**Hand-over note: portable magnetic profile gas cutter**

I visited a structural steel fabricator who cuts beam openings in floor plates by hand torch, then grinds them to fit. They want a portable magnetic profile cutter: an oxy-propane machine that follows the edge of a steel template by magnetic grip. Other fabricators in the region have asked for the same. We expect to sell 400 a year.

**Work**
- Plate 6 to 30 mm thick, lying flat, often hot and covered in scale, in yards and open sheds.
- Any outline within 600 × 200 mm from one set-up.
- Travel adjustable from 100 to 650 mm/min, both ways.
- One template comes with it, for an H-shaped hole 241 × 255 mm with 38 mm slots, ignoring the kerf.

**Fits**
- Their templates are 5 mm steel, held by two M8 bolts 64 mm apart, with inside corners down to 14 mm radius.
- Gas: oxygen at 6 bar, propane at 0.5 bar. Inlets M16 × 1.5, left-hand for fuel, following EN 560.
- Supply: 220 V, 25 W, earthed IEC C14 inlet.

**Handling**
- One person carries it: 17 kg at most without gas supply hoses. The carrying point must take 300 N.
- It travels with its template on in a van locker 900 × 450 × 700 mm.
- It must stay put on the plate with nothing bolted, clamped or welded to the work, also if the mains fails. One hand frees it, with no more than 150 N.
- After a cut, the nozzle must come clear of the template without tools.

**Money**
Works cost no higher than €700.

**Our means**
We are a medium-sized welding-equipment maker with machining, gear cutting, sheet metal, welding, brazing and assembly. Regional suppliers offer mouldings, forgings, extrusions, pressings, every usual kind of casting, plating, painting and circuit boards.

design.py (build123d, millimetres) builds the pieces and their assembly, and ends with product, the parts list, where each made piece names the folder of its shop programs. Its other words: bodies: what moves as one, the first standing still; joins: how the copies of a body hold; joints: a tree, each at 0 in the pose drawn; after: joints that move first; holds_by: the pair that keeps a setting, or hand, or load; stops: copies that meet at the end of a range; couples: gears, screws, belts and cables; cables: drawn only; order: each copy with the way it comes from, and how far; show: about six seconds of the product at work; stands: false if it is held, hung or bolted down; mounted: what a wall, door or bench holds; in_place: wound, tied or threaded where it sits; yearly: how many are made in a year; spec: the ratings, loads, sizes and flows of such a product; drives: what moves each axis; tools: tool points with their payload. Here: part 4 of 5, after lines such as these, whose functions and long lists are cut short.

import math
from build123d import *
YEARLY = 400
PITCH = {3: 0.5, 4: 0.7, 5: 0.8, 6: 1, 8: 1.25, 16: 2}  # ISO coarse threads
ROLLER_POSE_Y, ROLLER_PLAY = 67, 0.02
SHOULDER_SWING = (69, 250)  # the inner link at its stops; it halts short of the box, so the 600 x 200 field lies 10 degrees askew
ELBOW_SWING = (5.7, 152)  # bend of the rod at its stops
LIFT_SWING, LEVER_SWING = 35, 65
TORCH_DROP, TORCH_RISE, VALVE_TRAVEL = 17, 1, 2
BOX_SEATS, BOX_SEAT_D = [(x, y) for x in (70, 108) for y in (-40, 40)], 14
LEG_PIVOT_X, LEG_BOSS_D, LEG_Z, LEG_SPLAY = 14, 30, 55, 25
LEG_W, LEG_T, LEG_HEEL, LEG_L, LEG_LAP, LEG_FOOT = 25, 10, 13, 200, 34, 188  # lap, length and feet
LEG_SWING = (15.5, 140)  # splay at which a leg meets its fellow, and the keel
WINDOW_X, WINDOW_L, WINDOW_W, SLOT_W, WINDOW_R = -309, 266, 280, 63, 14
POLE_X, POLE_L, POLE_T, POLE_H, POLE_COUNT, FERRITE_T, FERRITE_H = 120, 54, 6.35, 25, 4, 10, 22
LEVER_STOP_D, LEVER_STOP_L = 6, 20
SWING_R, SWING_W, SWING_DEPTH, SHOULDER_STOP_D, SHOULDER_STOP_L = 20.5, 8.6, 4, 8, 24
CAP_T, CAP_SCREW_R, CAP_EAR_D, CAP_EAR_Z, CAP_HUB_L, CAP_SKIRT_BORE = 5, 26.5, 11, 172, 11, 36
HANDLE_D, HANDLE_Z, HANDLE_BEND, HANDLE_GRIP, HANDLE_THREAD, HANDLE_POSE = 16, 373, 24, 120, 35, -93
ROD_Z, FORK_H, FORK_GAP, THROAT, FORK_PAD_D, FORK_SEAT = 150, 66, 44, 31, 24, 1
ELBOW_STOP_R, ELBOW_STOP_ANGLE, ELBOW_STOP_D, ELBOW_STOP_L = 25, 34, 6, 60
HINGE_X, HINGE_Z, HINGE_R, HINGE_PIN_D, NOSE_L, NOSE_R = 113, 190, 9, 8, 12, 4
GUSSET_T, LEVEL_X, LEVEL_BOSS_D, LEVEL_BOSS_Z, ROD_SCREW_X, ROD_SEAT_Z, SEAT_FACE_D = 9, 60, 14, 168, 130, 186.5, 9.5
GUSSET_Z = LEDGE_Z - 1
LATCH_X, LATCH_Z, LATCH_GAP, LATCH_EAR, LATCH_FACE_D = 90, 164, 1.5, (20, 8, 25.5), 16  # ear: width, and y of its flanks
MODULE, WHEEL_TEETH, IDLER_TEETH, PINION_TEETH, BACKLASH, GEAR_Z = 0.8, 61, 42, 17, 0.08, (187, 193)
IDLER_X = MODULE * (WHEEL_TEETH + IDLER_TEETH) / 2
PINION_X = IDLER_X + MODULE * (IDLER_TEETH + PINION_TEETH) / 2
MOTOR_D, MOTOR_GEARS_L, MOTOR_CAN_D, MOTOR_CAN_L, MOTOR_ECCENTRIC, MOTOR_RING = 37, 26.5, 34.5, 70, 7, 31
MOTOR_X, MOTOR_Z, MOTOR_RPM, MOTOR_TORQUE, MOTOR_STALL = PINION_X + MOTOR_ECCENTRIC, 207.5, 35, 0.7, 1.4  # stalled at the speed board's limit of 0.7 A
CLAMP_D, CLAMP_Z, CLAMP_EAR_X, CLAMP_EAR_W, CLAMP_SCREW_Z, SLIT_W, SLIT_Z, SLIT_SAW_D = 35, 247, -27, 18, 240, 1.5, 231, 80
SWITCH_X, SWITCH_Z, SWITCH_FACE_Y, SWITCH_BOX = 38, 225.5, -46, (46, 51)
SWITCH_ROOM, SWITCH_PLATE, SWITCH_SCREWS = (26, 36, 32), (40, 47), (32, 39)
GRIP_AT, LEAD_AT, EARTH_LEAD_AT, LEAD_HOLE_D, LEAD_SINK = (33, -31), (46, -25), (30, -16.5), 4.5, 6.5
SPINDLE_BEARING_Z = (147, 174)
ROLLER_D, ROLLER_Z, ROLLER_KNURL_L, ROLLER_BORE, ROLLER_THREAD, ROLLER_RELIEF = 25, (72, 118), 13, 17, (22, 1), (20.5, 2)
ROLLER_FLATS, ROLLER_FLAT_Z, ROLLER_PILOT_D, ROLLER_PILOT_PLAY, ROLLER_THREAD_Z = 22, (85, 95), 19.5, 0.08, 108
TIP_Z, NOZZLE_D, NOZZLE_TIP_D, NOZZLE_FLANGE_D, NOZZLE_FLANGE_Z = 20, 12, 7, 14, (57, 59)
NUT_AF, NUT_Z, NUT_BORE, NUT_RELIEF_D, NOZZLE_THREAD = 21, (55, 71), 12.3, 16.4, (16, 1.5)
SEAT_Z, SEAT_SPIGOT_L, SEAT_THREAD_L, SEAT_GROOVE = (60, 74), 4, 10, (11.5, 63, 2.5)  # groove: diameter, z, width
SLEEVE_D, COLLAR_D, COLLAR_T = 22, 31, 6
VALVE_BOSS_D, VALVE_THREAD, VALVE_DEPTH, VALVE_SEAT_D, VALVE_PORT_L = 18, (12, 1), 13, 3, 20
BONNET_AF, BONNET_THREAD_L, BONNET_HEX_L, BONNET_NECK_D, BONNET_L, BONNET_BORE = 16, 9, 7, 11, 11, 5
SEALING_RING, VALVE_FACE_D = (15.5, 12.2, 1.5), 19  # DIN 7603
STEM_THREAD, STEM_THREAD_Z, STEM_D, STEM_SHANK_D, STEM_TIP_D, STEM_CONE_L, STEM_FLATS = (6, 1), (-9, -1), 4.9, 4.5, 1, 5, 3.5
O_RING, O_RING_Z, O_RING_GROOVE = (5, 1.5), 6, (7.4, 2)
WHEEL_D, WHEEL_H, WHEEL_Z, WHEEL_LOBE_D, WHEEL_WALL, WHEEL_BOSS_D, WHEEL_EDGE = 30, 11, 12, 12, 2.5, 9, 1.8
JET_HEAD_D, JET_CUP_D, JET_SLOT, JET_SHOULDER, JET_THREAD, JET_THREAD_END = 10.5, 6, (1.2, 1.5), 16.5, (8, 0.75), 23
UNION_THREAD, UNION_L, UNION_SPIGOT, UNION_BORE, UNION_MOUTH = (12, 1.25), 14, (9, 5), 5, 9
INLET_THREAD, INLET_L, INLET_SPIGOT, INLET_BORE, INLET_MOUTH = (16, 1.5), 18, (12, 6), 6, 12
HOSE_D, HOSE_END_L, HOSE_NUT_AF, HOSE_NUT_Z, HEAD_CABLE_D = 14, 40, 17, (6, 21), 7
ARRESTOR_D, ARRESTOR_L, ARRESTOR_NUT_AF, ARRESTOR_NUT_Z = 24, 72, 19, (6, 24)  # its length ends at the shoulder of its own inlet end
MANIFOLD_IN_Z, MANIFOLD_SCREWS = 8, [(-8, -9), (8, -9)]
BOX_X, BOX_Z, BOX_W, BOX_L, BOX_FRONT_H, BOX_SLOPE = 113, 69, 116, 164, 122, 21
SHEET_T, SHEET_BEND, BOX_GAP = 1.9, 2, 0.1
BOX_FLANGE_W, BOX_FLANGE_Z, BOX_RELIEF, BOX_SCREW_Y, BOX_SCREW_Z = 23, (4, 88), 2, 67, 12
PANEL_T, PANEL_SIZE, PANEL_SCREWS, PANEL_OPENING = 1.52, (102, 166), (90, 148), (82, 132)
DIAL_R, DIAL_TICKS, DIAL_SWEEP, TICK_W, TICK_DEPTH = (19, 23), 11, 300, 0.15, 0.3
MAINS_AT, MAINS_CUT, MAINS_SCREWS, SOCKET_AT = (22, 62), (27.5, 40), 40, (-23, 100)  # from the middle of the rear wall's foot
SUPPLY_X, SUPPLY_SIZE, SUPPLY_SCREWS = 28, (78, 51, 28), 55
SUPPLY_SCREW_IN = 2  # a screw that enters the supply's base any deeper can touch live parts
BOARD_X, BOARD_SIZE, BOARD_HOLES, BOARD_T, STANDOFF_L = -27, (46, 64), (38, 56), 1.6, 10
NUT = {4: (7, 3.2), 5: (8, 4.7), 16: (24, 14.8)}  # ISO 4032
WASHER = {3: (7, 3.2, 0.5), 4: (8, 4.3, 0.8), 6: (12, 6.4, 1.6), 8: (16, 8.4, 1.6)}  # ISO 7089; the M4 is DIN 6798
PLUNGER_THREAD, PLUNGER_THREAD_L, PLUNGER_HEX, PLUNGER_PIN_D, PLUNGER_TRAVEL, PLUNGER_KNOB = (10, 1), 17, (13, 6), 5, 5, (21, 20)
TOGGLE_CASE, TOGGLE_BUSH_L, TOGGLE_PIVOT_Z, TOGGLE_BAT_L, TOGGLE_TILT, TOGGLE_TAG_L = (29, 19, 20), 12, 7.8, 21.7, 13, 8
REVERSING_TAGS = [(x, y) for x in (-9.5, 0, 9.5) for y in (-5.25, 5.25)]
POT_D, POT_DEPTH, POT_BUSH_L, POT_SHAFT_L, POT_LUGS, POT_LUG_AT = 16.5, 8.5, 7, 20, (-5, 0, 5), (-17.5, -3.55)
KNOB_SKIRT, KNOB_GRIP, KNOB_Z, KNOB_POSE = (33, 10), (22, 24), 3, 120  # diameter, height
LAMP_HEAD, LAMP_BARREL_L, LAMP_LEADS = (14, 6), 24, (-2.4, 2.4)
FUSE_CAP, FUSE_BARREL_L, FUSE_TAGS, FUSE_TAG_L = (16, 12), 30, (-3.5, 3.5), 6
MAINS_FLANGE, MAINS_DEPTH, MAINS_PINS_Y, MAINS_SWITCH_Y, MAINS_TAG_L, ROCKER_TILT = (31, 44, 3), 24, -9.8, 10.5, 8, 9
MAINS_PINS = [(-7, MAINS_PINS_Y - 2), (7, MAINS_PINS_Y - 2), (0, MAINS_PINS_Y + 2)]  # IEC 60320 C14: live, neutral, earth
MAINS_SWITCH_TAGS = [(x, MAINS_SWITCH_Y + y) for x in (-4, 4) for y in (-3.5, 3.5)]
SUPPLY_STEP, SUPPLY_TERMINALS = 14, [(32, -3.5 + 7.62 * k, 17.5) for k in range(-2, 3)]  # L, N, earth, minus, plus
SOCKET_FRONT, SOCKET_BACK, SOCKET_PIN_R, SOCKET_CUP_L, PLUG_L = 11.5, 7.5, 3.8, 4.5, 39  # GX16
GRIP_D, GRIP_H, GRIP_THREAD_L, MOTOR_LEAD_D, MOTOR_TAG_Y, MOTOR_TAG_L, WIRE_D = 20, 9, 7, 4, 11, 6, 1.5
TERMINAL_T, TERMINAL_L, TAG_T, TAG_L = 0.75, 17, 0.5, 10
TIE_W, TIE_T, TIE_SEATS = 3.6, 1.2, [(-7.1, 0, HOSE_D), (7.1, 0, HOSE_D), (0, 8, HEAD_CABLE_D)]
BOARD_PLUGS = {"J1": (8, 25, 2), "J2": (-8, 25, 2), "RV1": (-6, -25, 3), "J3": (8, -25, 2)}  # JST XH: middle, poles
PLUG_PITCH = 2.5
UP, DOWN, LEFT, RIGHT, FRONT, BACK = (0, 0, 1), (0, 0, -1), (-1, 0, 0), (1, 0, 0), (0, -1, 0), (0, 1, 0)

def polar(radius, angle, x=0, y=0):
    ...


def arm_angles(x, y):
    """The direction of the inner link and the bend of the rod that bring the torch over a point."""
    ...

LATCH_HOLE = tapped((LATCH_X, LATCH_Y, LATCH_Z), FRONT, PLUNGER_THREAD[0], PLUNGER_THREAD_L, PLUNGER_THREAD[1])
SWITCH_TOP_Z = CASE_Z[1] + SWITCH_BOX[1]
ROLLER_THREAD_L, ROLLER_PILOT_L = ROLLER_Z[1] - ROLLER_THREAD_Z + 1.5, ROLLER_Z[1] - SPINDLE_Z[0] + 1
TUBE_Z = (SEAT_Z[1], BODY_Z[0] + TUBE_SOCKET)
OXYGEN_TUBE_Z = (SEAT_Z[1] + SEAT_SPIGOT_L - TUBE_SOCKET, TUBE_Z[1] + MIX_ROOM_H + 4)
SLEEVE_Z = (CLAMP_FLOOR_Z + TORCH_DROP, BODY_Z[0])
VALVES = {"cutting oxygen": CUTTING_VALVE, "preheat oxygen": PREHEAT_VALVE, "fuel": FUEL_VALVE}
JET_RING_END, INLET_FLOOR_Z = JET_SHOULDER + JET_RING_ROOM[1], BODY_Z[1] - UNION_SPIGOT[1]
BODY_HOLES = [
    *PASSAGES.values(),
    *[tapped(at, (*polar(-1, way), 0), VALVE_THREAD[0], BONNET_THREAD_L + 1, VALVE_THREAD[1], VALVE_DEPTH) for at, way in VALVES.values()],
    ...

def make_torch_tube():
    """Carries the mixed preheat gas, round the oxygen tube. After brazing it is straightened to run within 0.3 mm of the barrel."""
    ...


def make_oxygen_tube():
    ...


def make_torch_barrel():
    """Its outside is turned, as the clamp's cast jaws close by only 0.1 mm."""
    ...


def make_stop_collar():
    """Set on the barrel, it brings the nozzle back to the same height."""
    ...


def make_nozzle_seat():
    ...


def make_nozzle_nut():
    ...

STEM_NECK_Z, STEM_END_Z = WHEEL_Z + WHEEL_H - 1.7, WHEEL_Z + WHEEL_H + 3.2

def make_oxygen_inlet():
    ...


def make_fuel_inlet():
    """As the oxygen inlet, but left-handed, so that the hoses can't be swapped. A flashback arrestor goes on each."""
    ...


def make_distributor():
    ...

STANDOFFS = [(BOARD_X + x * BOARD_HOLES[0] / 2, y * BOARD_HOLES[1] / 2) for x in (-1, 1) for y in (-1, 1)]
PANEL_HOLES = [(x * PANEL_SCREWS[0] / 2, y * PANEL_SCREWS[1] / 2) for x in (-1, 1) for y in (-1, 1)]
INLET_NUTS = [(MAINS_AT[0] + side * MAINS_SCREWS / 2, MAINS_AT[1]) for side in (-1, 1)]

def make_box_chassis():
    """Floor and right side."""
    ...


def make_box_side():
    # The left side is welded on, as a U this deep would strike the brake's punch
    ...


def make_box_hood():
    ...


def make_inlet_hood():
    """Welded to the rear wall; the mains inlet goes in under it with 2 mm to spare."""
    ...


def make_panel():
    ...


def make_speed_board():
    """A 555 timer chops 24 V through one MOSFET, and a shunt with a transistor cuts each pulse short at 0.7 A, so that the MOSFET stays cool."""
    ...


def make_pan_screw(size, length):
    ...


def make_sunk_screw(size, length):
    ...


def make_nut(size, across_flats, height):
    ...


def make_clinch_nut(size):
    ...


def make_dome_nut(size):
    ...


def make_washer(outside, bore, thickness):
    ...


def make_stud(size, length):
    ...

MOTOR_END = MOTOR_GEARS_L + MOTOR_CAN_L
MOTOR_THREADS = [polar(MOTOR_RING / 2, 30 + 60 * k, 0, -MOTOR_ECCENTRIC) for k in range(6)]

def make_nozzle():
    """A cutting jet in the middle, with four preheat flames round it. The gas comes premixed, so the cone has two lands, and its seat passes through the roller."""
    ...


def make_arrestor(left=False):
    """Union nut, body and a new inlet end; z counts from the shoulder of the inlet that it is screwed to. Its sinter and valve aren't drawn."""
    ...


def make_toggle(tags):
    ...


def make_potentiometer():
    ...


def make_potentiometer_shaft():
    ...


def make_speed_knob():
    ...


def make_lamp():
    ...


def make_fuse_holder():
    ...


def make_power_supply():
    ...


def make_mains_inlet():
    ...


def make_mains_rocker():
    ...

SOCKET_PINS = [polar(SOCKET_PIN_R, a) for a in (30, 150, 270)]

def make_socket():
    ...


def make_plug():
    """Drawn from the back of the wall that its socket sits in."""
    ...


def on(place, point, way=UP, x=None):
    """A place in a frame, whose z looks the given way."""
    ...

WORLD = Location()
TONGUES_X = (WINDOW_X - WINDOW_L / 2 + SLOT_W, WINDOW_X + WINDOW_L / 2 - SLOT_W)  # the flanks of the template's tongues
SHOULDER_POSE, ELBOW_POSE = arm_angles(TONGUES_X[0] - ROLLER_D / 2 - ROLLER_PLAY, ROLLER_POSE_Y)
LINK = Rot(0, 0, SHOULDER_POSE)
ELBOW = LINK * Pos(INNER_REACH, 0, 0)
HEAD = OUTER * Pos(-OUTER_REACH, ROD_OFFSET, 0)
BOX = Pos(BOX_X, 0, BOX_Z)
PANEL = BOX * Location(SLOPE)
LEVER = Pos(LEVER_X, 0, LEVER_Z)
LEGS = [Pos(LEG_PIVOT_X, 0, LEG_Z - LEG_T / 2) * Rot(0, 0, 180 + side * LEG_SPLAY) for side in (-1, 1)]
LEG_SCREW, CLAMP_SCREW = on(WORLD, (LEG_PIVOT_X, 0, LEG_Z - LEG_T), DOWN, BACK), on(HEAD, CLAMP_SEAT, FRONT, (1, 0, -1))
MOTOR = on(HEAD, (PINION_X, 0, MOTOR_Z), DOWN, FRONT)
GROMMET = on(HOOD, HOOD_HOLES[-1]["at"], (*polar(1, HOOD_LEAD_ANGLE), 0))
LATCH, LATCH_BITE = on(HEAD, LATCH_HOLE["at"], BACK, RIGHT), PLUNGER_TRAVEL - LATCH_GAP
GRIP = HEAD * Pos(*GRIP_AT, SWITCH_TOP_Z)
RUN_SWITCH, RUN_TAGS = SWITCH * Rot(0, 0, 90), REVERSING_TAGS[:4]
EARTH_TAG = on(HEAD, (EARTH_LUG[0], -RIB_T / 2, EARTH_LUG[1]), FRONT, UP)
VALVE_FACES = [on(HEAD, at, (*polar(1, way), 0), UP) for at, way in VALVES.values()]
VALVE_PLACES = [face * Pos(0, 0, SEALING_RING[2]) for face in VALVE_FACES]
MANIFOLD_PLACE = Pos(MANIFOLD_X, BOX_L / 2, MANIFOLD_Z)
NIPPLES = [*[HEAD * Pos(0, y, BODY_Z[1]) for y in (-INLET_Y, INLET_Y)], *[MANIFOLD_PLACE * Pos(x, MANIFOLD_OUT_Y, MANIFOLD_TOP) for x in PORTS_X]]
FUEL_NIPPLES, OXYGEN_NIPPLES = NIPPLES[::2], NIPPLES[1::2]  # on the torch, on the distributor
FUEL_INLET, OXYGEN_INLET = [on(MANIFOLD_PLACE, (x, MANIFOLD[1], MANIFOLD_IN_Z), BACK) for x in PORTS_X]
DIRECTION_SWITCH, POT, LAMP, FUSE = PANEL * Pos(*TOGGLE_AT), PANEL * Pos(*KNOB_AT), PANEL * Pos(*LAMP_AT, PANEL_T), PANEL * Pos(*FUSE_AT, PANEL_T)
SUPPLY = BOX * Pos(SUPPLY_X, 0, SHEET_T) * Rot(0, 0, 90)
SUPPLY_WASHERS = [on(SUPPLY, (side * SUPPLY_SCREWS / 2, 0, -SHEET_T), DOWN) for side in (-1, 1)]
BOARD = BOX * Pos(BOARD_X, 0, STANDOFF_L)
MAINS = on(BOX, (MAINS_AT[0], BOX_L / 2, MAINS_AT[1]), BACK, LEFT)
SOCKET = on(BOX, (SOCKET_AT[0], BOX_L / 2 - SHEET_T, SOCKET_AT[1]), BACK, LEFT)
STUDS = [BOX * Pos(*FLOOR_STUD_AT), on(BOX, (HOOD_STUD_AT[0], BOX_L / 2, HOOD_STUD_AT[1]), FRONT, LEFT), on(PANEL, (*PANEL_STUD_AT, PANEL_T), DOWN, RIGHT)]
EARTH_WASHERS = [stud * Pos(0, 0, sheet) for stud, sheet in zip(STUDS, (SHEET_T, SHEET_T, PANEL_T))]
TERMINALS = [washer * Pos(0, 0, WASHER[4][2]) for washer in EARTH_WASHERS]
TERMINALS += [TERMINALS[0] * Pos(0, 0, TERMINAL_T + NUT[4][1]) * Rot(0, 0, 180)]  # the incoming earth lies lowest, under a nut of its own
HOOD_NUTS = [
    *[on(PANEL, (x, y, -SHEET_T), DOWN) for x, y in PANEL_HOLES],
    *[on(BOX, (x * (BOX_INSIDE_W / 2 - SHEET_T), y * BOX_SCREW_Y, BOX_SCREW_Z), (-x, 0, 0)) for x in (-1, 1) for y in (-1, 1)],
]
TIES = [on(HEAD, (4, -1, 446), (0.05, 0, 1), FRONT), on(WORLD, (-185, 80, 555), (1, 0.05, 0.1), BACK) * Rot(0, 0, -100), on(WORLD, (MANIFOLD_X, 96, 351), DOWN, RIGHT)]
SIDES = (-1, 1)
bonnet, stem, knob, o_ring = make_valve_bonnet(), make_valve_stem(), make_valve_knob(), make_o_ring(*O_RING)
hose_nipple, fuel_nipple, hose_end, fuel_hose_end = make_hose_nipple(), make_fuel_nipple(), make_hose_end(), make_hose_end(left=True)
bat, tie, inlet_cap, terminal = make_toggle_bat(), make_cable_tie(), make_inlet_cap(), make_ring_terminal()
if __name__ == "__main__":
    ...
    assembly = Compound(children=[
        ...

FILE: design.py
        HEAD * Pos(0, 0, TUBE_Z[0]) * make_torch_tube(),  # Torch tube-1
        HEAD * Pos(0, 0, OXYGEN_TUBE_Z[0]) * make_oxygen_tube(),  # Oxygen tube-1
        HEAD * Pos(0, 0, SLEEVE_Z[0]) * make_torch_barrel(),  # Torch barrel-1
        HEAD * Pos(0, 0, SLEEVE_Z[1] - COLLAR_T) * make_stop_collar(),  # Stop collar-1
        on(HEAD, (SLEEVE_D / 2 + 6, 0, SLEEVE_Z[1] - COLLAR_T / 2), RIGHT) * make_pan_screw(3, 6),  # Collar screw-1
        HEAD * make_nozzle_seat(),  # Nozzle seat-1
        HEAD * make_nozzle(),  # Nozzle-1
        HEAD * make_nozzle_nut(),  # Nozzle nut-1
        *[face * make_washer(*SEALING_RING) for face in VALVE_FACES],  # Sealing ring
        *[place * bonnet for place in VALVE_PLACES],  # Valve bonnet
        *[place * Pos(0, 0, O_RING_Z) * o_ring for place in VALVE_PLACES],  # Valve O-ring
        *[place * stem for place in VALVE_PLACES],  # Valve stem
        *[place * Pos(0, 0, WHEEL_Z) * knob for place in VALVE_PLACES[:2]],  # Oxygen knob
        VALVE_PLACES[2] * Pos(0, 0, WHEEL_Z) * knob,  # Fuel knob-1
        *[place * Pos(0, 0, WHEEL_Z + WHEEL_H) * make_dome_nut(3) for place in VALVE_PLACES],  # Knob nut
        *[place * hose_nipple for place in OXYGEN_NIPPLES],  # Hose nipple
        *[place * fuel_nipple for place in FUEL_NIPPLES],  # Fuel nipple
        OXYGEN_NIPPLES[0] * hose_end,  # Oxygen check valve-1
        FUEL_NIPPLES[0] * fuel_hose_end,  # Fuel check valve-1
        OXYGEN_NIPPLES[1] * hose_end,  # Hose end-1
        FUEL_NIPPLES[1] * fuel_hose_end,  # Fuel hose end-1
        *[place * tie for place in TIES],  # Cable tie
        MANIFOLD_PLACE * make_distributor(),  # Distributor-1
        FUEL_INLET * make_fuel_inlet(),  # Fuel inlet-1
        OXYGEN_INLET * make_oxygen_inlet(),  # Oxygen inlet-1
        FUEL_INLET * make_arrestor(left=True),  # Fuel arrestor-1
        OXYGEN_INLET * make_arrestor(),  # Oxygen arrestor-1
        *[place * Pos(0, 0, ARRESTOR_L) * inlet_cap for place in (FUEL_INLET, OXYGEN_INLET)],  # Inlet cap
        *[on(MANIFOLD_PLACE, (x, -SHEET_T, z), FRONT) * make_pan_screw(5, 12) for x, z in MANIFOLD_SCREWS],  # Distributor screw
        BOX * make_box_chassis(),  # Box chassis-1
        on(BOX, (-BOX_W / 2, 0, 0), RIGHT, BACK) * make_box_side(),  # Box side-1
        *[Pos(x, y, BOX_Z + SHEET_T) * make_pan_screw(5, 10) for x, y in BOX_SEATS],  # Floor screw
        BOX * make_box_hood(),  # Box hood-1
        BOX * make_inlet_hood(),  # Inlet hood-1
        *[place * make_clinch_nut(4) for place in HOOD_NUTS],  # Hood nut
        *[on(BOX, (x, BOX_L / 2 - SHEET_T, z), FRONT) * make_clinch_nut(3) for x, z in INLET_NUTS],  # Inlet nut
        *[on(BOX, (x * BOX_W / 2, y * BOX_SCREW_Y, BOX_SCREW_Z), (x, 0, 0)) * make_pan_screw(4, 8) for x in SIDES for y in SIDES],  # Box screw
        PANEL * make_panel(),  # Panel-1
        *[PANEL * Pos(x, y, PANEL_T) * make_pan_screw(4, 8) for x, y in PANEL_HOLES],  # Panel screw
        DIRECTION_SWITCH * make_toggle(REVERSING_TAGS),  # Direction switch-1
        DIRECTION_SWITCH * Pos(0, 0, TOGGLE_PIVOT_Z) * bat,  # Direction switch bat-1
        POT * make_potentiometer(),  # Potentiometer-1
        POT * Rot(0, 0, KNOB_POSE) * make_potentiometer_shaft(),  # Potentiometer shaft-1
        POT * Pos(0, 0, PANEL_T) * make_nut(7, 10, 2.5),  # Potentiometer nut-1

        POT * Pos(0, 0, KNOB_Z) * Rot(0, 0, KNOB_POSE) * make_speed_knob(),  # Speed knob-1
        LAMP * make_lamp(),  # Pilot lamp-1
        FUSE * make_fuse_holder(),  # Fuse holder-1
        *[on(place, (0, 0, -PANEL_T), DOWN) * make_nut(12, 15, 2.5) for place in (LAMP, FUSE)],  # Back nut
        SUPPLY * make_power_supply(),  # Power supply-1
        *[place * make_washer(*WASHER[3]) for place in SUPPLY_WASHERS],  # Supply washer
        *[place * Pos(0, 0, WASHER[3][2]) * make_pan_screw(3, 4) for place in SUPPLY_WASHERS],  # Supply screw
        *[BOX * Pos(x, y) * make_washer(4.2, 3, STANDOFF_L) for x, y in STANDOFFS],  # Standoff
        BOARD * make_speed_board(),  # Speed board-1
        *[BOX * Pos(x, y, STANDOFF_L + BOARD_T) * make_pan_screw(3, 6) for x, y in STANDOFFS],  # Board screw
        *[place * make_stud(4, 12) for place in STUDS],  # Earth stud
        *[place * make_washer(*WASHER[4]) for place in EARTH_WASHERS],  # Earth washer
        *[place * terminal for place in TERMINALS],  # Earth terminal
        *[place * Pos(0, 0, TERMINAL_T) * make_nut(4, *NUT[4]) for place in TERMINALS],  # Earth nut
        MAINS * make_mains_inlet(),  # Mains inlet-1
        MAINS * Pos(0, MAINS_SWITCH_Y, 2) * Rot(0, -ROCKER_TILT, 0) * make_mains_rocker(),  # Mains rocker-1
        *[MAINS * Pos(side * MAINS_SCREWS / 2, 0, MAINS_FLANGE[2]) * make_sunk_screw(3, 8) for side in SIDES],  # Inlet screw
        SOCKET * make_socket(),  # Head socket-1
        SOCKET * Pos(0, 0, SHEET_T) * make_nut(16, 18, 2),  # Socket nut-1
        SOCKET * make_plug(),  # Head plug-1
    ])


# ---------------------------------------------------------------- the product


def at(place, *point):
    return [round(v, 3) for v in (place * Pos(*point)).position]


def way(place, direction=UP):
    return [round(v, 6) for v in (place * Pos(Vector(direction).normalized())).position - place.position]


def copies(name, count):
    return [f"{name}-{k + 1}" for k in range(count)]


def made(name, material, finish, **more):
    return {name: {"folder": name.lower().replace(" ", "_"), "material": material, "finish": finish, **more}}


def bought(name, sold_as, material=None, finish=None, grams=None, **more):
    details = {"material": material, "finish": finish, "grams": grams}
    return {name: {"bought": sold_as, **{key: value for key, value in details.items() if value}, **more}}


def hardened_pin(name, d, length, grams):
    return bought(name, f"hardened dowel pin {d} m6 x {length}, steel, ISO 8734", "hardened steel, 60 HRC", "ground steel", grams)


def thread(male, size, pitch, z0, z1, x=0, y=0, **more):
    return {"male": male, "d": size, "pitch": pitch, "from": [x, y, z0], "to": [x, y, z1], **more}


def tapped_threads(holes):
    return [{"male": False, "d": h["tap"], "pitch": h.get("pitch") or PITCH[h["tap"]], "from": list(h["at"]), "to": list(Vector(h["at"]) + Vector(h["along"]) * h["tap_depth"])} for h in holes if "tap" in h]


def hose_union(name, sold_as, grams, **hand):
    return bought(name, f"{sold_as}, for 8 mm gas hose", "brass", "brass", grams, threads=[thread(False, *UNION_THREAD, HOSE_NUT_Z[0], UNION_L, **hand)])


def arrestor(name, sold_as, **hand):
    threads = [thread(False, *INLET_THREAD, ARRESTOR_NUT_Z[0], INLET_L, **hand)]  # the outer end's thread is left free for the user's hose
    return bought(name, sold_as, "brass", "brass", 180, threads=threads)


def put(names, direction=UP, place=WORLD, travel=60):
    return {"put": [names] if isinstance(names, str) else names, "from": way(place, direction), "travel": travel}


def steer(names, place, *moves):
    return {"put": names, "path": [[round(v * Vector(move).length, 3) for v in way(place, move)] for move in moves]}


def group(name, first, *following):
    return {"group": name, "steps": [{"put": [first] if isinstance(first, str) else first}, *following]}


def hinge(name, parent, child, place, point, axis, span=None, **more):
    return {"name": name, "type": "hinge", "on": parent, "moves": child, "at": at(place, *point), "axis": way(place, axis), **({"range": span} if span else {}), **more}


def wing_screw(name, parent, place, size, turns):
    return {"name": name, "type": "screw", "on": parent, "moves": name, "at": at(place, 0, 0, 0), "axis": way(place), "pitch": PITCH[size], "range": [0, 360 * turns], "comes_out": True}


def end(place, point, direction=UP, body="frame"):
    """A cable's end, or a station on its way, and the direction in which it leaves there."""
    return [body, at(place, *point), way(place, direction)]


def cable(d, finish, *stations):
    """Stations without a direction take it from their neighbours; the last station is met against its direction."""
    points = [Vector(station[1]) for station in stations]
    through = [[body, list(point), rest[0] if rest else way(WORLD, points[k + 1] - points[k - 1])] for k, (body, point, *rest) in enumerate(stations)]
    through[-1][2] = [-v for v in through[-1][2]]
    return {"d": d, "finish": finish, "through": through}


def wire(colour, first, last, *via, place=BOX):
    return cable(WIRE_D, f"{colour} plastic", first, *[[first[0], at(place, *point)] for point in via], last)


def tied(k, seat, body):
    return end(TIES[k], (*TIE_SEATS[seat][:2], 0), UP, body)


def board_pin(plug, pin):
    x, y, poles = BOARD_PLUGS[plug]
    return end(BOARD, (x + PLUG_PITCH * (pin - (poles + 1) / 2), y, BOARD_T))


PAINT, ZINC, CAST, BAR, BRASS, STEEL, FREE = "#b4b4aa paint", "zinc steel", "aluminium A356", "aluminium 6061-T6", "brass C360", "mild steel S235", "free-cutting steel 11SMnPb30"
GEAR_MOTOR = f"gear motor 37 mm, long can, 24 V, {MOTOR_RPM} rpm, {MOTOR_TORQUE} N m"
RUN_TOGGLE, REVERSING_TOGGLE = "two-pole on-off toggle switch with sealed 12 mm bush, 10 A 250 V", "two-pole on-off-on toggle switch with sealed 12 mm bush, 10 A 250 V"
POTENTIOMETER, MAINS_INLET = "rotary potentiometer 16 mm, 100k linear, D shaft 20, M7", "IEC appliance inlet with switch, C14, 10 A, screwed"
PLUNGER = "index plunger M10x1, pin 5, travel 5, no rest position"
POLES, FERRITES = copies("Pole plate", POLE_COUNT), copies("Ferrite block", POLE_COUNT - 1)
RATIO, GEAR_EFFICIENCY = WHEEL_TEETH / PINION_TEETH, 0.9
LEG_NAMES, SLACKEN = ["far leg", "near leg"], 180  # half a turn of a wing screw frees what it clamps
VALVE_NAMES = [f"{gas} valve" for gas in VALVES]
VALVE_KNOBS = [*copies("Oxygen knob", 2), "Fuel knob-1"]
VALVE_OPEN = 360 * VALVE_TRAVEL / STEM_THREAD[1]

# The roller's way round the far tongue of the template
TRACK_R, CORNER_Y = ROLLER_D / 2 + 0.5, SLOT_W / 2
TRACK = [
    (TONGUES_X[0] - TRACK_R, (ROLLER_POSE_Y + CORNER_Y) / 2),
    *[polar(TRACK_R, 180 + 22.5 * k, TONGUES_X[0], CORNER_Y) for k in range(5)],
    *[(TONGUES_X[0] + (TONGUES_X[1] - TONGUES_X[0]) * k / 7, CORNER_Y - TRACK_R) for k in range(1, 7)],
    *[polar(TRACK_R, 270 + 22.5 * k, TONGUES_X[1], CORNER_Y) for k in range(5)],
    *[(TONGUES_X[1] + TRACK_R, CORNER_Y + 20 * k) for k in range(1, 5)],
]
LIFT_PLACE = (TONGUES_X[1] + SLOT_W / 2, -20)  # where the window is widest


def arm_at(x, y):
    shoulder, elbow = arm_angles(x, y)
    return {"shoulder": round(shoulder - SHOULDER_POSE, 3), "elbow": round(elbow - ELBOW_POSE, 3)}


def tracing():
    """The roller turns by the way that it has rolled, less what the head has turned under it."""
    moves, gone = [], 0
    for before, point in zip([at(HEAD, 0, 0, 0)[:2], *TRACK], TRACK):
        arm, step = arm_at(*point), math.dist(before, point)
        gone += step
        moves.append({"move": {**arm, "roller": round(math.degrees(gone / (ROLLER_D / 2)) - sum(arm.values()))}, "seconds": round(step / 65, 2), "steady": True})
    return moves


LIVE, NEUTRAL, EARTH, SWITCH_L_IN, SWITCH_L_OUT, SWITCH_N_IN, SWITCH_N_OUT = [end(MAINS, (x, y, -MAINS_DEPTH - MAINS_TAG_L), DOWN) for x, y in MAINS_PINS + MAINS_SWITCH_TAGS]
SUPPLY_L, SUPPLY_N, SUPPLY_EARTH, SUPPLY_MINUS, SUPPLY_PLUS = [end(SUPPLY, point) for point in SUPPLY_TERMINALS]
FUSE_IN, FUSE_OUT = [end(FUSE, (x, 0, -FUSE_BARREL_L - FUSE_TAG_L), DOWN) for x in FUSE_TAGS]
STUD_IN, HOOD_EARTH, PANEL_EARTH, STUD_OUT = [end(place, (TERMINAL_L, 0, 1.65), RIGHT) for place in TERMINALS]
REVERSER = [end(DIRECTION_SWITCH, (x, y, -TOGGLE_CASE[2] - TOGGLE_TAG_L), DOWN) for x, y in REVERSING_TAGS]
SOCKET_CUPS = [end(SOCKET, (x, y, -SOCKET_BACK - SOCKET_CUP_L), DOWN) for x, y in SOCKET_PINS]
RUN_POLES = [end(RUN_SWITCH, (x, y, 3 - TOGGLE_CASE[2] - TOGGLE_TAG_L), (0, y, 0), "head") for x, y in RUN_TAGS]
CABLE_END, LEAD_FOOT, LEAD_HEAD = end(GRIP, (0, 0, -GRIP_THREAD_L), DOWN, "head"), end(HEAD, (*LEAD_AT, SWITCH_Z + SWITCH_ROOM[1] / 2 - 2), DOWN, "head"), end(GROMMET, (0, 0, -6), DOWN, "head")
MOTOR_TAGS = [end(MOTOR, (side * MOTOR_TAG_Y, -MOTOR_ECCENTRIC, 1 - MOTOR_END - MOTOR_TAG_L), FRONT if side else UP, "head") for side in SIDES]
HOSE_TAILS = [end(place, (0, 0, HOSE_END_L), UP, body) for place, body in zip(NIPPLES, ("torch", "torch", "frame", "frame"))]
back = lambda station: [station[0], station[1], [-v for v in station[2]]]

product = {
    "name": "Magnetic template gas cutter",
    "yearly": YEARLY,
    "pieces": {
        **made("Base", CAST, PAINT),
        **made("Leg", STEEL, ZINC, threads=[thread(False, 8, PITCH[8], LEG_T / 2, -LEG_T / 2, LEG_FOOT)]),
        **made("Template", STEEL, "#9598b2 paint"),
        **made("Magnet case", BAR, "#b0231f paint"),
        **made("Pole plate", STEEL, ZINC),
        **made("Lever stirrup", STEEL, ZINC),
        **made("Lever floor", STEEL, ZINC),
        **made("Lever tongue", STEEL, ZINC),
        **made("Lever bush", BRASS, "brass"),
        **made("Heel stud", STEEL, ZINC),
        **made("Shoulder pin", "steel C45", "steel"),
        **made("Shoulder inner spacer", STEEL, "steel"),
        **made("Shoulder outer spacer", STEEL, "steel"),
        **made("Shoulder cap", BAR, PAINT, threads=[thread(False, HANDLE_D, PITCH[HANDLE_D], CAP_T, -CAP_HUB_L)]),
        **made("Handle", STEEL, "black paint", threads=[thread(True, HANDLE_D, PITCH[HANDLE_D], 0, HANDLE_THREAD)]),
        **made("Inner link", CAST, PAINT),
        **made("Elbow pin", "steel C45", "blackened steel"),
        **made("Elbow spacer", FREE, "steel"),
        **made("Elbow washer", FREE, "blackened steel"),
        **made("Knuckle", CAST, PAINT),
        **made("Rod", STEEL, "chrome"),
        **made("Head bracket", CAST, PAINT, threads=[thread(False, 5, PITCH[5], LEVEL_BOSS_Z, GUSSET_Z, LEVEL_X)]),
        **made("Gear case", CAST, PAINT, threads=tapped_threads([LATCH_HOLE])),
        **made("Rest pad", "steel C45", "blackened steel"),
        **made("Gear cover", CAST, PAINT),
        **made("Motor cover", BAR, PAINT),
        **made("Switch plate", "aluminium 5052-H32", "black paint"),
        **made("Magnet barrel", BAR, PAINT),
        **made("Pole ring", FREE, "blackened steel"),
        **made("Scraper ring", BRASS, "brass"),
        **made("Keeper", FREE, "blackened steel"),
        **made("Filler ring", BRASS, "brass"),
        **made("Spindle", "stainless steel 304", "stainless steel", threads=[thread(True, *ROLLER_THREAD, ROLLER_THREAD_Z, ROLLER_Z[1] - ROLLER_RELIEF[1])]),
        **made("Spindle spacer", BAR, "aluminium"),
        **made("Roller", "steel C45", "blackened steel", threads=[thread(False, *ROLLER_THREAD, ROLLER_Z[1], ROLLER_Z[1] - ROLLER_THREAD_L)]),
        **made("Gear wheel", "steel C45", "steel"),
        **made("Idler gear", "phosphor bronze", "bronze"),
        **made("Pinion", "steel C45", "steel"),
        **made("Valve body", "brass CC754S", "brass", threads=tapped_threads(BODY_HOLES)),
        **made("Passage plug", BRASS, "brass"),
        **made("Injector jet", BRASS, "brass", threads=[thread(True, *JET_THREAD, -JET_THREAD_END, -JET_RING_END)]),
        **made("Venturi", BRASS, "brass"),
        **made("Torch tube", "brass C260", "brass"),
        **made("Oxygen tube", "copper", "copper"),
        **made("Torch barrel", BRASS, "brass"),
        **made("Stop collar", BRASS, "brass"),
        **made("Nozzle seat", BRASS, "brass", threads=[thread(True, *NOZZLE_THREAD, SEAT_Z[0], SEAT_Z[0] + SEAT_THREAD_L)]),
        **made("Nozzle nut", BRASS, "brass", threads=[thread(False, *NOZZLE_THREAD, NUT_Z[1], SEAT_Z[0])]),
        **made("Valve bonnet", BRASS, "brass", threads=[thread(True, *VALVE_THREAD, -BONNET_THREAD_L, -2), thread(False, *STEM_THREAD, -BONNET_THREAD_L, STEM_THREAD_Z[1] + VALVE_TRAVEL)]),
        **made("Valve stem", "stainless steel 303", "stainless steel", threads=[thread(True, *STEM_THREAD, *STEM_THREAD_Z), thread(True, 3, PITCH[3], STEM_NECK_Z, STEM_END_Z)]),
        "Oxygen knob": {"folder": "valve_knob", "material": "PA6-GF30", "finish": "#2c4a9c plastic"},
        "Fuel knob": {"folder": "valve_knob", "material": "PA6-GF30", "finish": "#d0303c plastic"},
        **made("Hose nipple", BRASS, "brass", threads=[thread(True, *UNION_THREAD, 3, UNION_L)]),
        **made("Fuel nipple", BRASS, "brass", threads=[thread(True, *UNION_THREAD, 3, UNION_L, left=True)]),
        **made("Oxygen inlet", BRASS, "brass", threads=[thread(True, *INLET_THREAD, 3, INLET_L)]),
        **made("Fuel inlet", BRASS, "brass", threads=[thread(True, *INLET_THREAD, 3, INLET_L, left=True)]),
        **made("Distributor", BRASS, "brass"),
        **made("Box chassis", "steel DC01", "#8c8c94 paint"),
        **made("Box side", "steel DC01", "#8c8c94 paint"),
        **made("Box hood", "steel DC01", "#101018 paint"),
        **made("Inlet hood", "steel DC01", "#101018 paint"),
        **made("Panel", "aluminium 5052-H32", "aluminium"),
        **made("Speed board", "FR4", "green"),
        **bought("Leg wing screw", "wing screw M8 x 25, DIN 316, zinc steel", "steel", ZINC, 29, threads=[thread(True, 8, PITCH[8], -25, 0)]),
        **bought("Template wing screw", "wing screw M8 x 20, DIN 316, zinc steel", "steel", ZINC, 27, threads=[thread(True, 8, PITCH[8], -20, 0)]),
        **bought("Clamp wing screw", "wing screw M5 x 25, DIN 316, zinc steel", "steel", ZINC, 9.3, threads=[thread(True, 5, PITCH[5], -25, 0)]),
        **bought("Latch body", PLUNGER, "zinc steel", ZINC, 10, threads=[thread(True, *PLUNGER_THREAD, -1, -PLUNGER_THREAD_L)]),
        **bought("Latch pin", PLUNGER, "steel pin, blackened, with a pa6 knob", "black", 10),
        **{name: {"bought": standard} for name, standard in {
            "Foot bolt": "ISO4017 M8x50", "Foot nut": "ISO4035 M8", "Template washer": "ISO7089 M8", "Magnet screw": "ISO10642 M6x40",
            "Lever washer": "ISO7089 M6", "Lever screw": "ISO7380 M6x16", "Pin screw": "ISO10642 M6x30", "Shoulder bolt": "ISO7380 M8x16",
            "Shoulder bearing inner ring": "BEARING 6004", "Shoulder bearing outer ring": "BEARING 6004", "Cap screw": "ISO10642 M4x12", "Handle nut": "ISO4032 M16",
            "Elbow bearing inner ring": "BEARING 6001", "Elbow bearing outer ring": "BEARING 6001", "Elbow nut": "DIN1587 M8",
            "Knuckle screw": "ISO4026 M5x6", "Rod screw": "ISO4017 M5x35", "Levelling screw": "ISO4017 M5x20", "Lock nut": "ISO4032 M5", "Hinge pin": "ISO2338 8x60",
            "Spindle bearing inner ring": "BEARING 6805", "Spindle bearing outer ring": "BEARING 6805", "Neck screw": "ISO4026 M4x8", "Neck clamp screw": "ISO7045 M4x10", "Pole screw": "ISO4026 M4x6",
            "Idler pin": "ISO2338 6x24", "Pinion screw": "ISO4026 M3x3", "Case dowel": "ISO2338 4x12", "Case screw": "ISO7045 M4x12", "Motor screw": "ISO10642 M3x10",
            "Motor cover screw": "ISO7045 M3x10", "Earth screw": "ISO7045 M4x8", "Switch plate screw": "ISO7045 M3x8", "Collar screw": "ISO7045 M3x6",
            "Valve O-ring": "ORING 5x1.5", "Injector O-ring": "ORING 6.5x1.5",  # FKM, cleaned for oxygen; named by their sizes alone
            "Knob nut": "DIN1587 M3", "Distributor screw": "ISO7045 M5x12", "Floor screw": "ISO7045 M5x10", "Box screw": "ISO7045 M4x8",
            "Panel screw": "ISO7045 M4x8", "Supply washer": "ISO7089 M3", "Supply screw": "ISO7045 M3x4", "Standoff": "STANDOFF M3x10", "Board screw": "ISO7045 M3x6", "Earth stud": "STUD M4x12",
            "Earth nut": "ISO4032 M4", "Inlet screw": "ISO10642 M3x8", "Hood nut": "CLINCH M4", "Inlet nut": "CLINCH M3",
        }.items()},
        **hardened_pin("Lever stop", LEVER_STOP_D, LEVER_STOP_L, 4.4),
        **hardened_pin("Shoulder stop", SHOULDER_STOP_D, SHOULDER_STOP_L, 9.4),
        **hardened_pin("Elbow stop", ELBOW_STOP_D, ELBOW_STOP_L, 13.3),
        **bought("Sealing ring", "flat sealing ring DIN 7603 12 x 15.5 x 1.5, copper, for M12", "copper, annealed", "copper", 0.96),
        **bought("Shoulder washer", "large or penny washer ISO7093 M8, 24 x 2, zinc steel", "mild steel", ZINC, 6),
        **bought("Earth washer", "serrated lock washer DIN 6798 A M4, toothed", "spring steel", ZINC, 0.2),
        **bought("Key", "parallel key DIN6885 A 3 x 3 x 10, steel C45", "steel C45", "bright steel", 0.7),
        **bought("Circlip", "shaft circlip DIN 471 25 x 1.2, groove 23.9 x 1.3", "spring steel", "blackened steel", 1.8),
        **bought("Ferrite block", "ferrite block magnet 54 x 22 x 10, Y30", "ferrite", "dark grey", 58),
        **bought("Ring magnet", "ring magnet 42 x 31 x 21, samarium-cobalt, magnetised along, 300 C", "samarium-cobalt", "grey", 110),
        **bought("Gear motor", GEAR_MOTOR, "steel", ZINC, 310, threads=[thread(False, 3, PITCH[3], 0, -3, x, y) for x, y in MOTOR_THREADS]),
        **bought("Motor shaft", GEAR_MOTOR, "steel", "steel", 7),
        **bought("Nozzle", "propane cutting nozzle for injector torches, two-land 30 degree seat, for 6 to 30 mm plate", "copper", "copper", 34),
        **hose_union("Hose end", "hose tail with crimp sleeve and union nut M12 x 1.25", 45),
        **hose_union("Fuel hose end", "hose tail with crimp sleeve and notched union nut M12 x 1.25 left-hand", 45, left=True),
        **hose_union("Oxygen check valve", "hose check valve ISO 5175-2 in a tail with crimp sleeve and union nut M12 x 1.25", 48),
        **hose_union("Fuel check valve", "hose check valve ISO 5175-2 in a tail with crimp sleeve and notched union nut M12 x 1.25 left-hand", 48, left=True),
        **arrestor("Oxygen arrestor", "flashback arrestor ISO 5175-1 for oxygen, M16 x 1.5"),
        **arrestor("Fuel arrestor", "flashback arrestor ISO 5175-1 for propane, M16 x 1.5 left-hand", left=True),
        **bought("Inlet cap", "push-on thread protection cap M16", "LDPE", "#d8402c plastic", 2),
        **bought("Cable tie", "cable tie 3.6 x 200, nylon, 180 N", "pa66", "white plastic", 1, flexible=True),
        **bought("Cord grip", "threaded cord grip M12 x 1.5, cord 5 to 7 mm", "pa6", "black plastic", 3, threads=[thread(True, 12, 1.5, -GRIP_THREAD_L, 0)]),
        **bought("Grommet", "rubber grommet for a 6 mm hole, 6 x 4, 3 mm wall", "rubber", "black rubber", 0.3, flexible=True),
        **bought("Earth tag", "solder tag M4", "brass, tinned", "tin", 0.3),
        **bought("Earth terminal", "insulated ring terminal for an M4 stud, 1.5 mm2", "copper, tinned", "tin", 0.6),
        **bought("Run switch", RUN_TOGGLE, "brass", "nickel", 23, threads=[thread(True, 12, 1, 0.5, TOGGLE_BUSH_L)]),
        **bought("Run switch bat", RUN_TOGGLE, "brass", "chrome", 5.5),
        **bought("Direction switch", REVERSING_TOGGLE, "brass", "nickel", 24, threads=[thread(True, 12, 1, 0.5, TOGGLE_BUSH_L)]),
        **bought("Direction switch bat", REVERSING_TOGGLE, "brass", "chrome", 5.5),
        **bought("Switch nut", "panel nut M12 x 1, 14 across flats", "brass", "nickel", 1.5, threads=[thread(False, 12, 1, 0, 2.5)]),
        **bought("Back nut", "panel nut M12 x 1, 15 across flats", "brass", "nickel", 1.7, threads=[thread(False, 12, 1, 0, 2.5)]),
        **bought("Potentiometer", POTENTIOMETER, "zinc steel", ZINC, 6.5, threads=[thread(True, 7, 0.75, 1, POT_BUSH_L)]),
        **bought("Potentiometer shaft", POTENTIOMETER, "aluminium", "aluminium", 1.6),
        **bought("Potentiometer nut", "panel nut M7 x 0.75", "brass", "nickel", 0.8, threads=[thread(False, 7, 0.75, 0, 2.5)]),
        **bought("Speed knob", "skirted control knob for shaft 6 mm D, 33 x 24, black", "abs", "black plastic", 9),
        **bought("Pilot lamp", "panel indicator lamp 12 mm, LED, 24 V DC", "pc", "black plastic", 5, threads=[thread(True, 12, 1, 0, -22)]),
        **bought("Fuse holder", "panel fuse holder M12 with fuse 5 x 20, T 1 A 250 V", "bakelite", "black plastic", 8, threads=[thread(True, 12, 1, 0, -12)]),
        **bought("Power supply", "enclosed power supply 24 V 25 W, 1.1 A, 78 x 51 x 28", "aluminium", "aluminium", 170, threads=[thread(False, 3, PITCH[3], 0, SUPPLY_SCREW_IN, side * SUPPLY_SCREWS / 2) for side in SIDES]),
        **bought("Mains inlet", MAINS_INLET, "pa6", "black plastic", 23),
        **bought("Mains rocker", MAINS_INLET, "pc", "red plastic", 1.5),
        **bought("Head socket", "GX aviation connector, 16 mm panel socket, 3 pins, 125 V, 7 A", "zinc alloy", "nickel", 12, threads=[thread(True, 16, 1, 0, SOCKET_FRONT)]),
        **bought("Socket nut", "panel nut M16 x 1", "brass", "nickel", 1.4, threads=[thread(False, 16, 1, 0, 2)]),
        **bought("Head plug", "GX aviation plug GX16-3, 3 contacts, 7 mm cable, 200 V, 7 A", "zinc alloy", "nickel", 24, threads=[thread(False, 16, 1, 4.5, SOCKET_FRONT)]),
    },
    "bodies": {
        "frame": ["Base-1"],
        "leg screw": ["Leg wing screw-1"],
        **{name: [f"Leg-{k + 1}", f"Foot bolt-{k + 1}", f"Foot nut-{k + 1}"] for k, name in enumerate(LEG_NAMES)},
        "inner link": ["Inner link-1", *copies("Shoulder bearing outer ring", 2), "Shoulder outer spacer-1", "Shoulder cap-1", *copies("Cap screw", 3), "Handle-1", "Handle nut-1", "Elbow stop-1",
                       "Elbow pin-1", *copies("Elbow bearing inner ring", 2), "Elbow spacer-1", "Elbow washer-1", "Elbow nut-1", "Cable tie-2"],
        "outer link": ["Knuckle-1", *copies("Elbow bearing outer ring", 2), *copies("Knuckle screw", 2), "Rod-1", "Head bracket-1", "Rod screw-1", "Levelling screw-1", *copies("Lock nut", 2), "Hinge pin-1"],
        "head": ["Gear case-1", "Rest pad-1", "Latch body-1", "Magnet barrel-1", *copies("Neck screw", 2), "Neck clamp screw-1", "Pole ring-1", "Scraper ring-1", "Ring magnet-1", "Keeper-1", "Filler ring-1",
                 "Pole screw-1", *copies("Spindle bearing outer ring", 2), "Spindle spacer-1",
                 "Idler pin-1", "Case dowel-1", "Gear cover-1", *copies("Case screw", 3), "Gear motor-1", *copies("Motor screw", 3), "Motor cover-1", *copies("Motor cover screw", 3), "Grommet-1",
                 "Cord grip-1", "Earth tag-1", "Earth screw-1", "Switch plate-1", *copies("Switch plate screw", 4), "Run switch-1", "Switch nut-1"],
        "clamp screw": ["Clamp wing screw-1"],
        "head latch": ["Latch pin-1"],
        "roller": ["Spindle-1", "Roller-1", *copies("Spindle bearing inner ring", 2), "Key-1", "Gear wheel-1", "Circlip-1"],
        "idler": ["Idler gear-1"],
        "motor shaft": ["Motor shaft-1", "Pinion-1", "Pinion screw-1"],
        "torch": ["Valve body-1", "Passage plug-1", "Venturi-1", "Injector jet-1", "Injector O-ring-1", "Torch tube-1", "Oxygen tube-1", "Torch barrel-1", "Stop collar-1", "Collar screw-1",
                  "Nozzle seat-1", "Nozzle-1", "Nozzle nut-1", *copies("Sealing ring", 3), *copies("Valve bonnet", 3), *copies("Valve O-ring", 3),
                  "Hose nipple-1", "Fuel nipple-1", "Oxygen check valve-1", "Fuel check valve-1", "Cable tie-1"],
        **{name: [f"Valve stem-{k + 1}", VALVE_KNOBS[k], f"Knob nut-{k + 1}"] for k, name in enumerate(VALVE_NAMES)},
        "release lever": ["Lever stirrup-1", "Lever floor-1", "Lever tongue-1", *copies("Heel stud", 2)],
        "speed knob": ["Potentiometer shaft-1", "Speed knob-1"],
        "direction switch": ["Direction switch bat-1"],
        "run switch": ["Run switch bat-1"],
        "mains switch": ["Mains rocker-1"],
    },
    "joins": [
        # Poles and magnets are potted in epoxy, which also fills the pocket round them; the resin is not drawn
        *[[name, "Magnet case-1", "glue"] for name in POLES + FERRITES],
        ["Lever stop-1", "Magnet case-1", "press"], *[[name, "Lever stirrup-1", "weld"] for name in ["Lever floor-1", "Lever tongue-1", *copies("Heel stud", 2)]],
        ["Shoulder pin-1", "Base-1", "press"], ["Shoulder stop-1", "Base-1", "press"], ["Elbow stop-1", "Inner link-1", "press"], ["Elbow washer-1", "Inner link-1", "press"],
        *[[name, "Knuckle-1", "press"] for name in copies("Elbow bearing outer ring", 2)],
        ["Hinge pin-1", "Head bracket-1", "press"], ["Idler pin-1", "Gear case-1", "press"], ["Case dowel-1", "Gear case-1", "press"], ["Filler ring-1", "Keeper-1", "press"],
        *[[name, "Spindle-1", "press"] for name in copies("Spindle bearing inner ring", 2)],
        ["Rest pad-1", "Gear case-1", "press"], ["Scraper ring-1", "Pole ring-1", "press"], ["Venturi-1", "Valve body-1", "press"],
        ["Circlip-1", "Spindle-1", "snap"], ["Grommet-1", "Motor cover-1", "snap"],
        # Silver filler, in a furnace under protective gas, before injector, seals and knobs go in
        *[[tube, other, "braze"] for tube in ("Torch tube-1", "Oxygen tube-1") for other in ("Valve body-1", "Nozzle seat-1")],
        ["Torch barrel-1", "Torch tube-1", "braze"], *[[name, "Valve body-1", "braze"] for name in ("Hose nipple-1", "Fuel nipple-1", "Passage plug-1")],
        *[[name, "Distributor-1", "braze"] for name in ("Hose nipple-2", "Fuel nipple-2", "Fuel inlet-1", "Oxygen inlet-1")],
        ["Inlet cap-1", "Fuel arrestor-1", "press"], ["Inlet cap-2", "Oxygen arrestor-1", "press"], ["Speed knob-1", "Potentiometer shaft-1", "press"],
        ["Box side-1", "Box chassis-1", "weld"], ["Inlet hood-1", "Box hood-1", "weld"],
        # Nuts, studs and standoffs are self-clinching: the sheet flows into their undercut
        *[[name, "Box chassis-1", "press"] for name in [*copies("Standoff", 4), "Earth stud-1"]],
        *[[name, "Box hood-1", "press"] for name in [*copies("Hood nut", 8), *copies("Inlet nut", 2), "Earth stud-2"]], ["Earth stud-3", "Panel-1", "press"],
    ],
    "joints": [
        wing_screw("leg screw", "frame", LEG_SCREW, 8, 13),
        *[hinge(name, "frame", name, LEGS[k], (0, 0, 0), (0, 0, SIDES[k]), [a - LEG_SPLAY for a in LEG_SWING], holds_by=[("Leg wing screw-1", "Base-1")[k], f"Leg-{k + 1}"], after={"leg screw": SLACKEN})
          for k, name in enumerate(LEG_NAMES)],
        # The arm swings with the head down too, as far as the template's window lets it
        hinge("shoulder", "frame", "inner link", WORLD, (0, 0, ROD_Z), UP, [round(a - SHOULDER_POSE, 1) for a in SHOULDER_SWING], after={"head lift": LIFT_SWING}),
        hinge("elbow", "inner link", "outer link", ELBOW, (0, 0, ROD_Z), UP, [round(a - ELBOW_POSE, 1) for a in ELBOW_SWING], after={"head lift": LIFT_SWING}),
        # The head is lifted where the template's window leaves its nozzle room. The latch's sprung pin rides up the gusset's flank,
        # snaps over its edge and holds the head at 33 degrees, with 60 N of its rated 250 N; it is drawn back with the head eased off it.
        hinge("head lift", "outer link", "head", HEAD, (HINGE_X, 0, HINGE_Z), BACK, [0, LIFT_SWING], holds_by=["Latch pin-1", "Head bracket-1"], after=arm_at(*LIFT_PLACE)),
        {"name": "head latch", "type": "slide", "on": "head", "moves": "head latch", "at": at(LATCH, 0, 0, 0), "axis": way(LATCH), "range": [-LATCH_BITE, LATCH_GAP],
         "after": {**arm_at(*LIFT_PLACE), "head lift": LIFT_SWING}},
        hinge("roller", "head", "roller", HEAD, (0, 0, SPINDLE_BEARING_Z[0]), UP),
        hinge("idler", "head", "idler", HEAD, (IDLER_X, 0, GEAR_Z[0]), UP),
        hinge("motor shaft", "head", "motor shaft", HEAD, (PINION_X, 0, MOTOR_Z), UP),
        wing_screw("clamp screw", "head", CLAMP_SCREW, 5, 32),
        {"name": "torch height", "type": "slide", "on": "head", "moves": "torch", "at": at(HEAD, 0, 0, CLAMP_SCREW_Z), "axis": UP, "range": [-TORCH_DROP, TORCH_RISE], "holds_by": ["Gear cover-1", "Torch barrel-1"],
         "after": {"clamp screw": SLACKEN}},
        *[{"name": name, "type": "screw", "on": "torch", "moves": name, "at": at(place, 0, 0, 0), "axis": way(place), "pitch": STEM_THREAD[1], "range": [0, VALVE_OPEN],
           "holds_by": [f"Valve O-ring-{k + 1}", f"Valve stem-{k + 1}"]} for k, (name, place) in enumerate(zip(VALVE_NAMES, VALVE_PLACES))],
        # The lever doesn't need the machine lifted: its own heels raise the foot 5 mm
        hinge("release lever", "frame", "release lever", LEVER, (0, 0, 0), FRONT, [0, LEVER_SWING], holds_by="hand", lifted=True),
        hinge("speed knob", "frame", "speed knob", POT, (0, 0, 0), DOWN, [KNOB_POSE - DIAL_SWEEP / 2, KNOB_POSE + DIAL_SWEEP / 2]),
        hinge("direction switch", "frame", "direction switch", DIRECTION_SWITCH, (0, 0, TOGGLE_PIVOT_Z), BACK, [-TOGGLE_TILT, TOGGLE_TILT]),
        hinge("run switch", "head", "run switch", RUN_SWITCH, (0, 0, TOGGLE_PIVOT_Z), BACK, [0, 2 * TOGGLE_TILT]),
        hinge("mains switch", "frame", "mains switch", MAINS, (0, MAINS_SWITCH_Y, 2), BACK, [0, 2 * ROCKER_TILT]),
    ],
    "stops": [
        *[{"joint": "shoulder", "at": round(a - SHOULDER_POSE, 1), "between": ["Inner link-1", "Shoulder stop-1"]} for a in SHOULDER_SWING],
        {"joint": "elbow", "at": round(ELBOW_SWING[0] - ELBOW_POSE, 1), "between": ["Knuckle-1", "Elbow stop-1"]},
        {"joint": "elbow", "at": round(ELBOW_SWING[1] - ELBOW_POSE, 1), "between": ["Knuckle-1", "Inner link-1"]},
        {"joint": "head lift", "at": 0, "between": ["Rest pad-1", "Levelling screw-1"]},
        {"joint": "head lift", "at": LIFT_SWING, "between": ["Gear case-1", "Head bracket-1"]},
        {"joint": "torch height", "at": -TORCH_DROP, "between": ["Torch barrel-1", "Gear cover-1"]},
        {"joint": "torch height", "at": TORCH_RISE, "between": ["Nozzle nut-1", "Roller-1"]},
        *[{"joint": "release lever", "at": a, "between": ["Lever stirrup-1", "Lever stop-1"]} for a in (0, LEVER_SWING)],
    ],
    "couples": [
        {"follows": "idler", "drive": "roller", "ratio": -WHEEL_TEETH / IDLER_TEETH, "between": ["Idler gear-1", "Gear wheel-1"]},
        {"follows": "motor shaft", "drive": "idler", "ratio": -IDLER_TEETH / PINION_TEETH, "between": ["Pinion-1", "Idler gear-1"]},
    ],
    # The roller is the only driven axis: at 9.8 rpm it covers 766 mm a minute, and its grip of 8 to 14 N draws both links after it.
    "drives": [{"joint": "roller", "by": ["Gear motor-1", "Motor shaft-1"], "rated": round(MOTOR_TORQUE * RATIO * GEAR_EFFICIENCY, 1), "peak": round(MOTOR_STALL * RATIO * GEAR_EFFICIENCY, 1), "speed": round(6 * MOTOR_RPM / RATIO)}],
    "tools": [{"on": "Nozzle-1", "at": at(HEAD, 0, 0, TIP_Z), "payload_kg": 0}],
    # Mains, 220 V, 0.3 A: inlet, its two-pole switch, the fuse in the live core, the supply. Earth: studs on chassis, hood and panel, supply, socket pin 3, the lug on the head.
    # 24 V, 1.1 A, from the supply to the board's J1. RV1 takes the speed potentiometer and J3 the pilot lamp; the board makes 12 V for its timer.
    # Motor, 24 V, held to 0.7 A at stall: MOSFET, J2, direction switch (its middle position stops the drive), socket pins 1 and 2, head cable, run switch, motor lead.
    "cables": [
        cable(HOSE_D, "#c8323c rubber", HOSE_TAILS[0], tied(0, 1, "torch"), ["torch", (-362, 65, 499)], ["outer link", (-290, 76, 550)], tied(1, 0, "inner link"), ["inner link", (-81, 87, 566)],
              ["frame", (24, 92, 546)], ["frame", (98, 98, 476)], tied(2, 0, "frame"), HOSE_TAILS[2]),
        cable(HOSE_D, "black rubber", HOSE_TAILS[1], tied(0, 0, "torch"), ["torch", (-378, 82, 482)], ["outer link", (-311, 68, 526)], tied(1, 1, "inner link"), ["inner link", (-63, 74, 531)],
              ["frame", (70, 76, 486)], ["frame", (136, 88, 417)], tied(2, 1, "frame"), HOSE_TAILS[3]),

        cable(HEAD_CABLE_D, "black rubber", back(CABLE_END), end(GRIP, (0, 0, GRIP_H), UP, "head"), ["head", (-326, 47, 297)], ["head", (-272, 42, 342)], ["torch", (-290, 56, 393)], ["torch", (-352, 68, 419)], tied(0, 2, "torch"),
              ["torch", (-358, 86, 502)], ["outer link", (-285, 93, 551)], tied(1, 2, "inner link"), ["inner link", (-64, 102, 558)], ["frame", (40, 101, 512)], ["frame", (108, 78, 420)], tied(2, 2, "frame"),
              ["frame", (116, 78, 308)], ["frame", (99, 108, 268)], ["frame", (92, 150, 205)], end(SOCKET, (0, 0, PLUG_L + 1))),
        cable(MOTOR_LEAD_D, "black rubber", back(LEAD_FOOT), end(HEAD, (*LEAD_AT, SWITCH_TOP_Z + 12), UP, "head"), ["head", at(HEAD, 42, -14, 298)], end(GROMMET, (0, 0, 1.5), DOWN, "head"), back(LEAD_HEAD)),
        *[wire("brown", CABLE_END, RUN_POLES[2 + k]) for k in (0, 1)],
        *[wire("red", RUN_POLES[k], LEAD_FOOT) for k in (0, 1)],
        *[wire("red", LEAD_HEAD, tag) for tag in MOTOR_TAGS],
        wire("yellow-green", CABLE_END, end(EARTH_TAG, (TAG_L, 0, TAG_T), RIGHT, "head"), (*EARTH_LEAD_AT, SWITCH_TOP_Z - 8), (*EARTH_LEAD_AT, SWITCH_TOP_Z + 8), place=HEAD),
        wire("brown", LIVE, SWITCH_L_IN, (28, 38, 60)),
        wire("blue", NEUTRAL, SWITCH_N_IN, (16, 38, 60)),
        wire("brown", SWITCH_L_OUT, FUSE_IN, (22, 30, 84), (0, 8, 78)),
        wire("brown", FUSE_OUT, SUPPLY_L, (10, 0, 62)),
        wire("blue", SWITCH_N_OUT, SUPPLY_N, (24, 30, 68)),
        wire("yellow-green", EARTH, STUD_IN, (36, 42, 44), (42, 58, 16)),
        wire("yellow-green", STUD_OUT, SUPPLY_EARTH, (-18, 54, 20), (10, 40, 42)),
        wire("yellow-green", STUD_OUT, HOOD_EARTH, (-26, 69, 13)),
        wire("yellow-green", HOOD_EARTH, PANEL_EARTH, (-30, 62, 36), (-44, 20, 70), (-20, -50, 80), (6, -48, 112)),
        wire("yellow-green", SUPPLY_EARTH, SOCKET_CUPS[2], (10, 24, 52), (-20, 45, 90)),
        wire("red", SUPPLY_PLUS, board_pin("J1", 1), (-2, 28, 40)),
        wire("black", SUPPLY_MINUS, board_pin("J1", 2), (2, 24, 44)),
        *[wire(colour, board_pin("J2", k + 1), REVERSER[2 + k], (-12 + 3 * k, 36 + 6 * k, 84)) for k, colour in enumerate(("red", "black"))],
        *[wire("orange", REVERSER[k], REVERSER[5 - k], (0, 0, -40 - 4 * k), place=DIRECTION_SWITCH) for k in (0, 1)],
        *[wire("orange", REVERSER[k], SOCKET_CUPS[k], (-10 - 6 * k, 54, 108)) for k in (0, 1)],
        *[wire("white", board_pin("RV1", k + 1), end(POT, (x, *POT_LUG_AT), FRONT), (-10 + 4 * k, -48, 96)) for k, x in enumerate(POT_LUGS[::-1])],
        *[wire(colour, board_pin("J3", k + 1), end(LAMP, (x, 0, -LAMP_BARREL_L), DOWN)) for k, (colour, x) in enumerate(zip(("red", "black"), LAMP_LEADS))],
    ],
    "order": [
        {"put": ["Magnet case-1"]},
        put(POLES, DOWN), put(FERRITES, DOWN),
        group("lever", "Lever stirrup-1", put("Lever floor-1", DOWN), put("Lever tongue-1", RIGHT), *[put(f"Heel stud-{k + 1}", (0, side, 0)) for k, side in enumerate(SIDES)],
              *[steer([f"Lever bush-{k + 1}"], LEVER, (0, -10 * side, 0), (0, 0, 30)) for k, side in enumerate(SIDES)]),
        put("@lever", RIGHT),
        *[put(f"{name}-{k + 1}", (0, side, 0)) for name in ("Lever washer", "Lever screw") for k, side in enumerate(SIDES)],
        put("Lever stop-1", BACK),
        group("base", "Base-1", put(["Shoulder pin-1", "Shoulder stop-1"]), put("Pin screw-1", DOWN)),
        put("@base"), put(copies("Magnet screw", 2), travel=100),
        put("Leg-2", DOWN), put("Leg-1", DOWN), put("Leg wing screw-1", DOWN, travel=80), put(copies("Foot nut", 2), DOWN), put(copies("Foot bolt", 2), DOWN),
        put("Template-1"), put(copies("Template washer", 2)), put(copies("Template wing screw", 2)),
        group("outer link", "Knuckle-1", put(["Elbow bearing inner ring-1", "Elbow bearing outer ring-1"], DOWN), put("Elbow spacer-1"), put(["Elbow bearing inner ring-2", "Elbow bearing outer ring-2"]),
              put("Rod-1", LEFT, HEAD), put(copies("Knuckle screw", 2), DOWN), put("Head bracket-1", LEFT, HEAD),
              put("Lock nut-1"), put("Rod screw-1"), put("Lock nut-2", DOWN), put("Levelling screw-1", DOWN)),
        group("arm", "Inner link-1", put(["Shoulder bearing inner ring-1", "Shoulder bearing outer ring-1"], travel=100), put("Shoulder outer spacer-1", travel=100), put("Shoulder inner spacer-1", travel=100),
              put(["Shoulder bearing inner ring-2", "Shoulder bearing outer ring-2"]), put("Elbow stop-1", travel=80),
              put("@outer link", RIGHT, LINK, 100), put("Elbow pin-1", DOWN, travel=100), put("Elbow washer-1"), put("Elbow nut-1")),
        put("@arm", travel=100), put("Shoulder washer-1"), put("Shoulder bolt-1"), put("Shoulder cap-1"), put(copies("Cap screw", 3)),
        group("handle", "Handle-1", put("Handle nut-1", DOWN)), put("@handle"),
        group("spindle", "Spindle-1", put(["Spindle bearing inner ring-1", "Spindle bearing outer ring-1"], DOWN, travel=80), put("Spindle spacer-1"), put(["Spindle bearing inner ring-2", "Spindle bearing outer ring-2"]),
              put("Key-1", RIGHT, HEAD)),
        group("keeper", "Keeper-1", put("Filler ring-1")),
